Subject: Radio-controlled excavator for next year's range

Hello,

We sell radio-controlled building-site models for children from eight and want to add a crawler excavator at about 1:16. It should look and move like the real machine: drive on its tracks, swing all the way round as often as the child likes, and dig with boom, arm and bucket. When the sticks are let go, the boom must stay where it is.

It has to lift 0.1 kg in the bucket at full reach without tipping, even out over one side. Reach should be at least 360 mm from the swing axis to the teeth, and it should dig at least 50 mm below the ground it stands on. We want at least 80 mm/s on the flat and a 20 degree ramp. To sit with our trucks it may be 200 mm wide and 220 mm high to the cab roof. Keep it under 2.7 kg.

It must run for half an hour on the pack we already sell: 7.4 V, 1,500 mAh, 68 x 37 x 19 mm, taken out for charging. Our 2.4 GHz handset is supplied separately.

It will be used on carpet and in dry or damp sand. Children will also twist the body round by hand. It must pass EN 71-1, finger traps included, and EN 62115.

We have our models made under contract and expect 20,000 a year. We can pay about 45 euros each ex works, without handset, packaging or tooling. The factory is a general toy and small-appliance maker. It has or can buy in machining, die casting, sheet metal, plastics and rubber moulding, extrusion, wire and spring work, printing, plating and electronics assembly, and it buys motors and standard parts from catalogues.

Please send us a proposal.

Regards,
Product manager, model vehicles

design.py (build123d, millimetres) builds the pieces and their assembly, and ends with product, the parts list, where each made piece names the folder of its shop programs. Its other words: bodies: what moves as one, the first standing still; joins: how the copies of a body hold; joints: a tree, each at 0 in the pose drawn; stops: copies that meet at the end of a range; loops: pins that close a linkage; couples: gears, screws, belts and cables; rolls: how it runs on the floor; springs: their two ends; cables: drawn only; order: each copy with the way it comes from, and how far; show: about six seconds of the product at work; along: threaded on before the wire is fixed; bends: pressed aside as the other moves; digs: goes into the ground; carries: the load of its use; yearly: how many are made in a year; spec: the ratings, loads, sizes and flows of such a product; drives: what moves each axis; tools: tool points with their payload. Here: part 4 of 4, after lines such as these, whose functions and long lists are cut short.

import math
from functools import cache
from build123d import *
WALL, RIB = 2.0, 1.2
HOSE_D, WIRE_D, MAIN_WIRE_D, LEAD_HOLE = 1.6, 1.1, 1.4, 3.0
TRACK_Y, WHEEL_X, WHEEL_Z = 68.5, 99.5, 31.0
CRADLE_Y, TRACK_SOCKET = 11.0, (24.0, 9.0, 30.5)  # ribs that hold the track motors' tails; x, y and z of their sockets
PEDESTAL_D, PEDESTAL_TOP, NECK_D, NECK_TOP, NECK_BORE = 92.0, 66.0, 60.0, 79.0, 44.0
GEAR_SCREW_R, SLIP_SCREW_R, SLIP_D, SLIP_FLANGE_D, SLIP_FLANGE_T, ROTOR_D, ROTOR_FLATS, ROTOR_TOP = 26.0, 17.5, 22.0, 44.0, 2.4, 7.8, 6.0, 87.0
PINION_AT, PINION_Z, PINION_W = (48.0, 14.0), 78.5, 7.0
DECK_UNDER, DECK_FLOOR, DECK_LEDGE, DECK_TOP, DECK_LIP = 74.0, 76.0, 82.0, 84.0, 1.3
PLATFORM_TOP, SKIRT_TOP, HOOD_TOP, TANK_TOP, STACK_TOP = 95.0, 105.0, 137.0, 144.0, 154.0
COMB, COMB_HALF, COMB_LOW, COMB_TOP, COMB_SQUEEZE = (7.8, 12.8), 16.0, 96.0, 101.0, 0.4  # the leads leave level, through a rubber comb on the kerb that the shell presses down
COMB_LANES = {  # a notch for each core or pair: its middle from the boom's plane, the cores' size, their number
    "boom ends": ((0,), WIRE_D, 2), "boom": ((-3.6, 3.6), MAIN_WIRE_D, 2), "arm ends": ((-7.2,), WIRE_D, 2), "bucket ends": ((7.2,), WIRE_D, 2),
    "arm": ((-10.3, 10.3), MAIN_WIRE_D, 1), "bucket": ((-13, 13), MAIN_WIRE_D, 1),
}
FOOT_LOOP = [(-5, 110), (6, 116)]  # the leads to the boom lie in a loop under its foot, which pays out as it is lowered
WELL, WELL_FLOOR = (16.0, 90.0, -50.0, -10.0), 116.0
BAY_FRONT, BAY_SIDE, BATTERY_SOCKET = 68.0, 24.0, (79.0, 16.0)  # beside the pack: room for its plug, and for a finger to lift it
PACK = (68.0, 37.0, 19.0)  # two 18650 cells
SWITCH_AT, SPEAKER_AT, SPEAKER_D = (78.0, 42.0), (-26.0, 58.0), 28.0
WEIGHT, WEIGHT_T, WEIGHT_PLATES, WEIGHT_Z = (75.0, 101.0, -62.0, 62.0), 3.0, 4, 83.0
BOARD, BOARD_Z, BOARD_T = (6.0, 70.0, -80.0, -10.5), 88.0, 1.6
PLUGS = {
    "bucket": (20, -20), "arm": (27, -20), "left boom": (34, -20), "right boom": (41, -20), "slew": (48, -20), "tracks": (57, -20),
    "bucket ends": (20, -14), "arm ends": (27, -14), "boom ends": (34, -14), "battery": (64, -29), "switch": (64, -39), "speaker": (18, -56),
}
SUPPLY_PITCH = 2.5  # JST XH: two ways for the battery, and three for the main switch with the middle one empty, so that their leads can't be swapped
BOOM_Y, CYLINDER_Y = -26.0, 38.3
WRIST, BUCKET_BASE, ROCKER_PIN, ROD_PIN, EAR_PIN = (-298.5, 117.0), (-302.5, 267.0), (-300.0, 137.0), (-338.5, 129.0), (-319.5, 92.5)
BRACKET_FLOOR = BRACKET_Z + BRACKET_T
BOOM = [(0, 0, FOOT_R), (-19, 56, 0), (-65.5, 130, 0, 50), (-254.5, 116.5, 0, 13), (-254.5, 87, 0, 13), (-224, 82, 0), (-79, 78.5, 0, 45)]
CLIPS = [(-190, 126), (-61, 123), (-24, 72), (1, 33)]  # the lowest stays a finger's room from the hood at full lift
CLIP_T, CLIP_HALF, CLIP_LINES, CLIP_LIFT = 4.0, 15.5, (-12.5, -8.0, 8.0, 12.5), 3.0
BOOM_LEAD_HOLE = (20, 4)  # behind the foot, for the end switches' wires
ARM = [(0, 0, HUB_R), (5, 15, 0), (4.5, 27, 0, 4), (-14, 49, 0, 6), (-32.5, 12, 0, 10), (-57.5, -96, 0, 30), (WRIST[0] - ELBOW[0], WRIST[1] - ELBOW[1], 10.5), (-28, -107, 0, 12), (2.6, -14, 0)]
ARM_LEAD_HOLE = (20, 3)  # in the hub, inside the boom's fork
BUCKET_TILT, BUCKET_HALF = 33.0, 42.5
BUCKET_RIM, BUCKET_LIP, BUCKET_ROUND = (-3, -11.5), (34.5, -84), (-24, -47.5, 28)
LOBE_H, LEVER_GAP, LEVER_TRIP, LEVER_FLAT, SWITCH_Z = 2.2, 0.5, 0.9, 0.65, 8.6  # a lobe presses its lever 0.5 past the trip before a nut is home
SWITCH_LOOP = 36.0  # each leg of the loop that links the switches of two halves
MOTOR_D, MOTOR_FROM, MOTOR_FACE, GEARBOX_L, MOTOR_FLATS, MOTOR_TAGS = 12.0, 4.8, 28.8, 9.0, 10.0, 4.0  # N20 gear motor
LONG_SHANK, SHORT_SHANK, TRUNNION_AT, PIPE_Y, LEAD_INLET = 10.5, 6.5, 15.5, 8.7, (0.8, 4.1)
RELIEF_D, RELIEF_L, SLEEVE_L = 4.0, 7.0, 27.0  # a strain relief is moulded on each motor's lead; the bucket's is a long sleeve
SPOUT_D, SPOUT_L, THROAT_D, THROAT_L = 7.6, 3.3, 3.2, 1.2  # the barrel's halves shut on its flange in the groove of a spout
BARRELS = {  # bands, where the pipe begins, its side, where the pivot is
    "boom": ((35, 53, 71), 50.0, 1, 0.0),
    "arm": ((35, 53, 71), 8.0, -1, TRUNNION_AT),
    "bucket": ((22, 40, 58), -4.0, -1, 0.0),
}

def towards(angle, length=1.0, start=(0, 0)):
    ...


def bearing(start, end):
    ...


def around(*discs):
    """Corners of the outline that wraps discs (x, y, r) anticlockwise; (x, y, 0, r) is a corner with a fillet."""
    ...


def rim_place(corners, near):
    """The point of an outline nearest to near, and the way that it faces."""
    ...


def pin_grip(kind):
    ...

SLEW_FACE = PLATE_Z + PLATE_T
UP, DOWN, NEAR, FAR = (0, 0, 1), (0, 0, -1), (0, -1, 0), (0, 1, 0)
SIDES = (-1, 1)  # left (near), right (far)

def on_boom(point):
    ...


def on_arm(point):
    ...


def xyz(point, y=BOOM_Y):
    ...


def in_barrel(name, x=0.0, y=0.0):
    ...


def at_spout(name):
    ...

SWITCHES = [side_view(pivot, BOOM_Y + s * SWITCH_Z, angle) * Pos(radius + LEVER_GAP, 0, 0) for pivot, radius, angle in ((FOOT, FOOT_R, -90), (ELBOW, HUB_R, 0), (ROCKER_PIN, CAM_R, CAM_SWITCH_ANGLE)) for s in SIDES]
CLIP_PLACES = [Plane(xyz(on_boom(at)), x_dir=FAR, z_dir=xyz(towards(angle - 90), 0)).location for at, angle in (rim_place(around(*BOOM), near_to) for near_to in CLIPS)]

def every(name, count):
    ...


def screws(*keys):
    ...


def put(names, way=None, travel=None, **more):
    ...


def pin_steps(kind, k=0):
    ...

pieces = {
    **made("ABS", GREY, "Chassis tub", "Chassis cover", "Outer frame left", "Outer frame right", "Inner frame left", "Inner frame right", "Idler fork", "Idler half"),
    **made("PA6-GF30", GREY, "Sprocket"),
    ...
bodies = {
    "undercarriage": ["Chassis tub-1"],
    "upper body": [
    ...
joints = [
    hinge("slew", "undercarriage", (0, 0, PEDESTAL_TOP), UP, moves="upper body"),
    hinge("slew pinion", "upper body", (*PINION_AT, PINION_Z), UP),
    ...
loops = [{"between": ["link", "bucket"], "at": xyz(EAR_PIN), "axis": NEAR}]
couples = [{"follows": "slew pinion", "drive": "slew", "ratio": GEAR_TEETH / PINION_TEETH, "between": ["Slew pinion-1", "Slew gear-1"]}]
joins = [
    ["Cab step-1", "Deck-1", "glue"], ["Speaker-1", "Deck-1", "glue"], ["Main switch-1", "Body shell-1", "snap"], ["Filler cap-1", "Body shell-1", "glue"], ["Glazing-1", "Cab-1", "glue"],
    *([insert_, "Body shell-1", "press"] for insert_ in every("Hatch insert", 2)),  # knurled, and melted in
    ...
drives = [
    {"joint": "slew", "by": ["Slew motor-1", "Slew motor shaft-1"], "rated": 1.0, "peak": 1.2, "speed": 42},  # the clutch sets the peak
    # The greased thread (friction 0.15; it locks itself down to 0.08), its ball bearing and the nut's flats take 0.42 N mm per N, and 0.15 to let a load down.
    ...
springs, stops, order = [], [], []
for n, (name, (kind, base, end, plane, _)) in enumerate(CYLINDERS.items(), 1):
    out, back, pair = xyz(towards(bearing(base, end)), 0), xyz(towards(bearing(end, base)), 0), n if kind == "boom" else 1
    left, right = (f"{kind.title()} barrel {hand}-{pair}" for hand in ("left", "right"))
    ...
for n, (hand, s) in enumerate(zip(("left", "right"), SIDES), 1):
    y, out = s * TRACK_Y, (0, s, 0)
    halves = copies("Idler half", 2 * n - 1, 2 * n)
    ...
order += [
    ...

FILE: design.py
    {"group": "shell", "steps": [put("Body shell-1"), put(every("Hatch insert", 2), UP, 12), put("Main switch-1", UP, 20), put("Socket-1", UP, 32), put("Filler cap-1", UP, 6)]},
    {"group": "hatch", "steps": [put("Battery hatch-1"), put(every("Hatch screw", 2), UP, 14), put(every("Hatch clip", 2), (-1, 0, 0), 6)]},
    {"group": "bracket", "steps": [put("Foot bracket-1"), put(["@switch 1"], UP, 45), put(["@switch 2"], UP, 45)]},
    {"group": "cab", "steps": [put("Cab-1"), put("Glazing-1", DOWN, 106)]},
    # Each pair of end switches comes wired, with its diodes, lead and plug. A loop between the two lets a lid lie open beside its other half while they are glued in.
    {"group": "arm lid", "steps": [put("Arm left-1"), put("@switch 5", FAR, 15)]},
    {"group": "arm", "steps": [
        put("Arm right-1"), put("@switch 6", NEAR, 15), put("Rocker cam-1", NEAR, 20), put("@arm lid", NEAR, 20), put(screws("arm"), FAR, 22), put("Rocker left-1", NEAR, 6), put("Rocker right-1", FAR, 6),
        *pin_steps("rocker"), put("@bucket cylinder", (-1, 0, 0), 40), *pin_steps("head", 1), put("Bucket link-1", (-0.7, 0, -0.7), 40), *pin_steps("rocker", 1),
        put("Bucket-1", (0.5, 0, -0.87), 50), *pin_steps("link"), *pin_steps("link", 1),
    ]},
    {"group": "boom lid", "steps": [put("Boom left-1"), put("@switch 3", FAR, 15)]},
    {"group": "boom", "steps": [
        put("Boom right-1"), put("@switch 4", NEAR, 15), put(every("Hose clip", len(CLIPS)), NEAR, 20), put("@arm cylinder", NEAR, 20),
        put("@arm", (-1, 0, 0), 40),  # the boom is still open: the lead from the arm's hub is laid along it and into the notch in its seam, so no plug passes a hole
        put("@boom lid", NEAR, 20), put(screws("boom"), FAR, 32), *pin_steps("elbow"), *pin_steps("head"), put("Pin cap-1", NEAR, 6), put("Pin cap-2", FAR, 6),
    ]},
    put("Chassis cover-1"), put("@deck", UP, 20), put("Slew gear-1", UP, 60), put(screws("gear"), UP, 12), put(["Slip ring-1", "Slip ring rotor-1"], UP, 30), put(screws("slip ring"), UP, 12),
    put("@slew drive", UP, 60), put(screws("plate"), UP, 30), *(put(plate, UP, 50) for plate in every("Counterweight", WEIGHT_PLATES)), put(every("Counterweight screw", 2), UP, 25),
    put("Control board-1", UP, 50), put(screws("board"), UP, 12), put("Boom plate-1", UP, 50), put(every("Boom plate screw", 4), UP, 12), put("Platform-1", UP, 55), put(screws("platform"), DOWN, 22),
    put("Lead comb-1", UP, 10), put("@bracket", UP, 65), put(every("Bracket screw", 4), UP, 50), put("@boom", (-0.5, 0, 0.87), 60), *pin_steps("foot"),
    put("@right boom cylinder", (-1, 0, 0), 40), put("Base pin-2", path=[[0, -round(pin_grip("base") + 5), 0], [-30, 0, 0], [0, -70, 0]]), pin_steps("base", 1)[1],
    put("@left boom cylinder", (-1, 0, 0), 40), *pin_steps("base"), *pin_steps("eye"),  # both rods are run out to one gauge first
    put("@cab", UP, 110), put(screws("cab"), UP, 110),  # then the leads are plugged into the board and laid in the comb
    put("@shell", UP, 200), put(screws("shell"), DOWN, 66), put("@undercarriage", DOWN, 40), put(screws("cover"), DOWN, 22),
    put("Battery pack-1", UP, 25), put("Plug-1", UP, 22), put("@hatch", UP, 20),
]


def cable(d, *corners):
    """A lead through corners (body, x, y, z), each rounded as far as its legs allow; between two points in line it stays straight."""
    points = [Vector(c[1:]) for c in corners]
    legs = [b - a for a, b in zip(points, points[1:])]
    turns = [False, *(a.get_angle(b) > 0.5 for a, b in zip(legs, legs[1:])), False]
    shares = [leg.length / max(turns[k] + turns[k + 1], 1) for k, leg in enumerate(legs)]
    stations = [(corners[0][0], points[0], legs[0])]
    for k in range(1, len(legs)):
        stations += [(corners[k][0], points[k] + leg.normalized() * way * turns[k] * min(shares[k - 1 : k + 1]), leg) for way, leg in ((-1, legs[k - 1]), (1, legs[k]))]
    stations.append((corners[-1][0], points[-1], legs[-1]))
    stations = [s for s, before in zip(stations, [None, *stations]) if not before or (s[1] - before[1]).length > 0.2]
    return {"d": d, "finish": "black rubber", "through": [[body, [round(v, 2) for v in at], [round(v, 3) for v in way.normalized()]] for body, at, way in stations]}


def fixed_to(body, *points):
    return [(body, *point) for point in points]


def from_plug(name, pin, height):
    """Straight up from a socket of the board; pin: how far from its middle."""
    x, y = PLUGS[name]
    x, y = (x, y + pin) if name in ("battery", "switch", "speaker") else (x + pin, y)
    return fixed_to("upper body", (x, y, BOARD_Z + BOARD_T), (x, y, height))


def through_comb(name, lane, core, across, reach):
    """Across above the plugs, down behind the hood's front wall, and level through the comb as far as x = reach. core: -1 or 1 in a pair, else 0."""
    lanes, d, _ = COMB_LANES[name]
    y, z, down = BOOM_Y + lanes[lane] + core * d / 2, COMB_TOP - d / 2, COMB[1] + 3 * MAIN_WIRE_D
    return fixed_to("upper body", (down, y, across), *((x, y, z) for x in (down, *COMB[::-1], reach)))


def out_of_shell(name, lane, core, across):
    """Through the comb, round the slack loop under the boom's foot, and up behind the foot."""
    way = through_comb(name, lane, core, across, FOOT_LOOP[0][0])
    return [*way, *fixed_to("upper body", *((x, way[-1][2], z) for x, z in FOOT_LOOP))]


def through_clip(n, lane, before, after):
    return fixed_to("boom", *((CLIP_PLACES[n] * Pos(lane, CLIP_LIFT, z)).position for z in (before, CLIP_T / 2, -CLIP_T / 2, -after)))


def up_the_boom(name, side, lane, bow, across):
    """One core of a cylinder's lead, from its plug to the clip on the boom's bend."""
    over_foot, bowed = fixed_to("boom", *((CLIP_PLACES[3] * Pos(lane, CLIP_LIFT + lift, z)).position for lift, z in ((0, 21), (bow, -22))))
    return [*from_plug(name, side, across), *out_of_shell(name, side > 0, 0, across), over_foot, *through_clip(3, lane, 16, 6), bowed, *through_clip(2, lane, 6, 7), *through_clip(1, lane, 14, 11)]


def into_barrel(name, side, reach):
    """One core from reach outside the flange, straight through the strain relief and to its tag."""
    across, length = -side * MAIN_WIRE_D / 2, SLEEVE_L if name == "bucket" else RELIEF_L
    straight = fixed_to(f"{name} barrel", *((at_spout(name) * Pos(x, 0, across)).position for x in (reach, length, 0, -THROAT_L)))
    return [*straight, *at_barrel(name, (MOTOR_FROM - 1.2, MOTOR_TAGS if "boom" in name else -LEAD_INLET[1], across))]


def to_boom_cylinder(name, side, core):
    """One core of a boom cylinder's lead: between the foot's switches, out of the bracket's slot, and round to the barrel. core is 1 on the outside of that turn."""
    across, y, front = 110 + side * 0.8, BOOM_Y + side * (2 - core) * MAIN_WIRE_D * 0.75, -1.5 - core * 0.8
    way = fixed_to("upper body", (-9, y, 105), (-44, y, 105), (-54, y, 109.6), (front - 69, y, 109.6), (front - 76, BOOM_Y + side * 14, 103))
    return [*from_plug(name, -side * core, across), *through_comb("boom", side > 0, -side * core, across, 2), *way, *into_barrel(name, side * core, 13.5 + core * 0.8)]


def to_speaker(side):
    """One core of the speaker's lead: off the board's front edge, and under the platform outside the wall and the posts round the slew gear"""
    o, y, low = 0.6 * side, SPEAKER_AT[1] + 3 * side, DECK_FLOOR + 8.5
    off_board = [(PLUGS["speaker"][0], -67 - o, z) for z in (105 + o, 91.4)] + [(3, -63.5 - o, 91.4), (-8, -62.5 - o, low)]
    round_gear = [(-50 - o, -36 - o, low), (-50 - o, y, low), *((-16.5, y, z) for z in (low, DECK_FLOOR + 3.3))]
    return [*from_plug("speaker", side, 105 + o), *fixed_to("upper body", *off_board, *round_gear)]


def at_barrel(name, *points):
    return fixed_to(f"{name} barrel", *((in_barrel(name) * Pos(*point)).position for point in points))


def through_wall(body, place, shape, near_to, y, *reaches):
    at, angle = rim_place(around(*shape), near_to)
    return fixed_to(body, *(xyz(place(towards(angle, reach, at)), y) for reach in reaches))


def inside_the_boom(name, side, layer, across):
    """One wire of a pair of end switches, from its plug in at the boom's foot and along to its fork; the two pairs lie in layers."""
    y, way = BOOM_Y + 0.6 * side, [(-3, 18), (-10, 28), (-30, 48), (-55, 70), (-80, 91), (-108, 100), (-190, 101)]
    inside = [*through_wall("boom", on_boom, BOOM, BOOM_LEAD_HOLE, y, 7, -7), *fixed_to("boom", *(xyz(on_boom(at), y) for at in way))]
    return [*from_plug(name, side, across), *out_of_shell(name, 0, side, across), *((body, x + 0.5 * layer, y, z + 0.7 * layer) for body, x, y, z in inside)]


def terminal(n, lug, back=0.0):
    """Beside a terminal of end switch n, on the side toward its twin."""
    return (SWITCHES[n - 1] * Pos(13 + back, (0.1, -10.1)[lug], 1 if n % 2 == 0 else -1)).position


def switch_loop(body, n, angle):
    """The link between end switch n and its twin in the other half, laid in a loop along angle."""
    ends = terminal(n, 1), terminal(n + 1, 1)
    near, far = ([xyz(towards(angle, run, (end.X, end.Z)), BOOM_Y + side * 4.5) for run in (SWITCH_LOOP / 5, SWITCH_LOOP)] for end, side in zip(ends, SIDES))
    return cable(WIRE_D, *fixed_to(body, ends[0], *near, *far[::-1], ends[1]))


# Supply: 7.4 V from the pack, through the socket in its well and J1, the main switch (J2), which cuts all drives, and a 3 A resettable fuse, the rating of these plugs; 2.6 A with all drives at their rating.
# Rails: 7.4 V to the three DRV8848 double bridges (pulsed to 6 V) and, through R12, the speaker (Q1, J8); 3.3 V, 0.1 A from U5 to controller and radio.
# U2: bucket motor (J3) and arm motor (J4), 0.65 A each, their two cores up the boom's back. U3: the two 3 V boom motors in series (J5, J9), 1 A, and the slew motor (J6), 0.65 A.
# U4: the two track motors (J7), 0.9 A each, through four ways of the slip ring and a plug for each in the tub.
# The board puts each joint's two end switches (bucket J10, arm J11, boom J12) in series with its motor; the diode across each lets the motor back out.
# The controller reads the shunts of cylinders and tracks, and the bridges' fault line. A drive that stays at its limit for 0.3 s runs back for 1 s, which frees what it has caught,
# and rests until its stick is centred. Wiring under the covers
WELL_Y, SLEW_TERMINALS, PACK_END = (WELL[2] + WELL[3]) / 2, (PINION_AT[1] + 63, SLEW_FACE + 11.5), WELL[0] + PACK[0] + 0.6
cables = []
for s in SIDES:
    hand, y, o, pole = ("left boom", "right boom")[s > 0], BOOM_Y + s * 0.6, 0.8 * s, BATTERY_SOCKET[0] + 1.25 * s
    outer, inner = (CLIP_LINES[0], CLIP_LINES[1]) if s < 0 else (CLIP_LINES[3], CLIP_LINES[2])
    # the near core of each lead stands in an arch, the far one lies low; the bucket's hangs slack beside the arm's head
    to_arm = fixed_to("boom", (-82, BOOM_Y - 4, 279), (-98, BOOM_Y - 1, 287)) if s < 0 else fixed_to("boom", (-97, BOOM_Y + 3, 273))
    to_bucket = [("boom", -236, BOOM_Y - 12, 280), ("arm", -253, BOOM_Y - 8, 310), ("bucket barrel", -280, BOOM_Y - 2, 318)] if s < 0 else [("arm", -270, BOOM_Y + 24, 256), ("arm", -270, BOOM_Y + 17, 287), ("bucket barrel", -286, BOOM_Y + 6, 305)]
    cables += [
        # the pack's own lead, and the shell's two leads with loops that let it be lifted
        cable(MAIN_WIRE_D, *fixed_to("upper body", (PACK_END, WELL_Y - o, 129 + o), (PACK_END + 3, WELL_Y - o, 129 + o), (PACK_END + 3, -12, 130 + o), (pole, 2, 134.4), (pole, BATTERY_SOCKET[1], 134.4), (pole, BATTERY_SOCKET[1], WELL_FLOOR + 13))),
        cable(MAIN_WIRE_D, *from_plug("battery", SUPPLY_PITCH / 2 * s, 101), *fixed_to("upper body", (79 + o, -29 + o, 101), (79 + o, -56 + o, 101), (93 - o, -56 + o, 101), (93 - o, BATTERY_SOCKET[1] - o, 101), (pole, BATTERY_SOCKET[1] - o, 101), (pole, BATTERY_SOCKET[1] - o, WELL_FLOOR - 8))),
        cable(MAIN_WIRE_D, *from_plug("switch", SUPPLY_PITCH * s, 105), *fixed_to("upper body", (74 + o, -39 + o, 105), (74 + o, -60 + o, 105), (88 - o, -60 + o, 105), (88 - o, 26, 105), (SWITCH_AT[0] - 3.5 * s, SWITCH_AT[1], 105), (SWITCH_AT[0] - 3.5 * s, SWITCH_AT[1], HOOD_TOP - 17.1))),
        cable(WIRE_D, *to_speaker(s)),
        cable(WIRE_D, *from_plug("slew", s, 109), *fixed_to("upper body", (68 + 0.6 * s, -10, 109), (68 + 0.6 * s, 64, 109), (68 + 0.6 * s, SLEW_TERMINALS[0] + 4 - s, 109), (PINION_AT[0] + 8 * s + 3, SLEW_TERMINALS[0] + 4 - s, 109), (PINION_AT[0] + 8 * s + 0.3, SLEW_TERMINALS[0], SLEW_TERMINALS[1] - 0.7))),
        # a lead for each cylinder
        *(cable(MAIN_WIRE_D, *to_boom_cylinder(hand, s, core)) for core in SIDES),
        cable(MAIN_WIRE_D, *up_the_boom("arm", s, inner, 20 + s, 110), *to_arm, *into_barrel("arm", s, 12)),
        cable(MAIN_WIRE_D, *up_the_boom("bucket", s, outer, 15 + 2 * s, 108.7), *fixed_to("boom", *((x, BOOM_Y + outer, 278) for x in (-124, -149))), *through_clip(0, outer, 16, 14), *to_bucket, *into_barrel("bucket", s, 35 if s < 0 else 32)),
        # and one for each pair of end switches
        cable(WIRE_D, *from_plug("boom ends", s, 112.2), *through_comb("boom ends", 0, s, 112.2, 2), *fixed_to("upper body", (-7, y, 102.5), (-16.2, y, 102.5), (-16.2, BOOM_Y + s * (SWITCH_Z - 0.4), 102.5))),
        cable(WIRE_D, *inside_the_boom("arm ends", s, -1, 112.2), *fixed_to("boom", terminal(3 + (s > 0), 0, 10), terminal(3 + (s > 0), 0))),
        cable(WIRE_D, *inside_the_boom("bucket ends", s, 1, 107.5), ("boom", -226, y, 232), *through_wall("arm", on_arm, ARM, ARM_LEAD_HOLE, y, 5, -6),
              *fixed_to("arm", *(xyz(on_arm(at), y) for at in ((4, -8), (-6, -22), (-13, -44), (-25, -64))), (-289, BOOM_Y + 2 * s, 158), terminal(5 + (s > 0), 0))),
        # the boom cylinders' hoses carry nothing, and are glued to the bracket's floor
        *(cable(HOSE_D, *at_barrel(hand, (BARRELS["boom"][1] - 4, 10.2, z), (22, 11 + z / 2, z)), *fixed_to("upper body", (-75 - z, BOOM_Y + 26 * s, 100 + z), (-68, BOOM_Y + s * (2.4 + z / 2), 112), (-44, BOOM_Y + s * (2.4 + z / 2), 113), (-36, BOOM_Y + s * (9 + z / 2), BRACKET_FLOOR))) for z in (-1.8, 1.8)),
    ]
    for k in SIDES:  # track motors: down to the slip ring, from it in a loop that lets the tub stand 60 lower to their plugs, and from the sockets to the motors
        n, (x, y, z) = 2 * s + k, (TRACK_SOCKET[0], s * TRACK_SOCKET[1] + 1.25 * k, TRACK_SOCKET[2])
        cables += [
            cable(WIRE_D, *from_plug("tracks", n, 104), *fixed_to("upper body", (45, -9 + 0.6 * n, 106), (15, -9 + 0.6 * n, 106), (15, 0.6 * n, 91), (0, 0.6 * n, 91), (0, 0.6 * n, ROTOR_TOP))),
            cable(WIRE_D, *fixed_to("undercarriage", (0, n, NECK_TOP + WALL - 19), (0, n, 49 + 0.6 * s * k), (4, 30 * s, 49 + 0.6 * s * k), (-28 - 0.6 * k, 24 * s, 42), (-28 - 0.6 * k, y, 34), (-6, y, 34), (2, y, z), (x - 13, y, z))),
            cable(WIRE_D, *fixed_to("undercarriage", (x + 8, y, z), (46, y, z), (56, y, 34.3), (76, 6.5 * s + k, 34.3), (90, 6.5 * s, WHEEL_Z + 5 * k), (WHEEL_X - 1, 6.5 * s, WHEEL_Z + 6 * k))),
        ]
cables += [
    cable(WIRE_D, *fixed_to("upper body", *((-24, BOOM_Y + s * SWITCH_Z, 102.5) for s in SIDES))),
    switch_loop("boom", 3, -4), switch_loop("arm", 5, 73),
]

product = {
    "name": "Radio-controlled crawler excavator",
    "yearly": 20000,
    "pieces": pieces,
    "bodies": bodies,
    "joins": joins,
    "joints": joints,
    "stops": stops,
    "loops": loops,
    "couples": couples,
    "springs": springs,
    "bends": [[f"End switch lever-{n}", cam] for n, cam in enumerate(("Boom left-1", "Boom right-1", "Arm left-1", "Arm right-1", "Rocker cam-1", "Rocker cam-1"), 1)],
    "drives": drives,
    "tools": [{"on": "Bucket-1", "at": xyz(towards(BUCKET_TILT + bearing((0, 0), BUCKET_LIP), math.hypot(*BUCKET_LIP), WRIST)), "payload_kg": 0.1}],
    "rolls": {"along": [-1, 0, 0], "wheels": [["left track", "Sprocket-1"], ["right track", "Sprocket-2"]]},
    "digs": ["Bucket-1"],
    "carries": [{"on": ["Bucket-1"], "newtons": 1.0}],
    "cables": cables,
    "order": order,
    "show": [
        {"move": {"roll": 80, "boom": 12, "arm": -32, "bucket": -50}, "seconds": 1.5},
        {"move": {"boom": -10, "arm": -30}, "seconds": 0.9},
        {"move": {"arm": 12, "bucket": 30}, "seconds": 1.4},
        {"move": {"boom": 34, "slew": 80}, "seconds": 1.6},
        {"move": {"arm": -25, "bucket": -54}, "seconds": 1.1},
    ],
    "spec": {"grams": 2300, "volts": 7.4, "run_hours": 0.5},
}
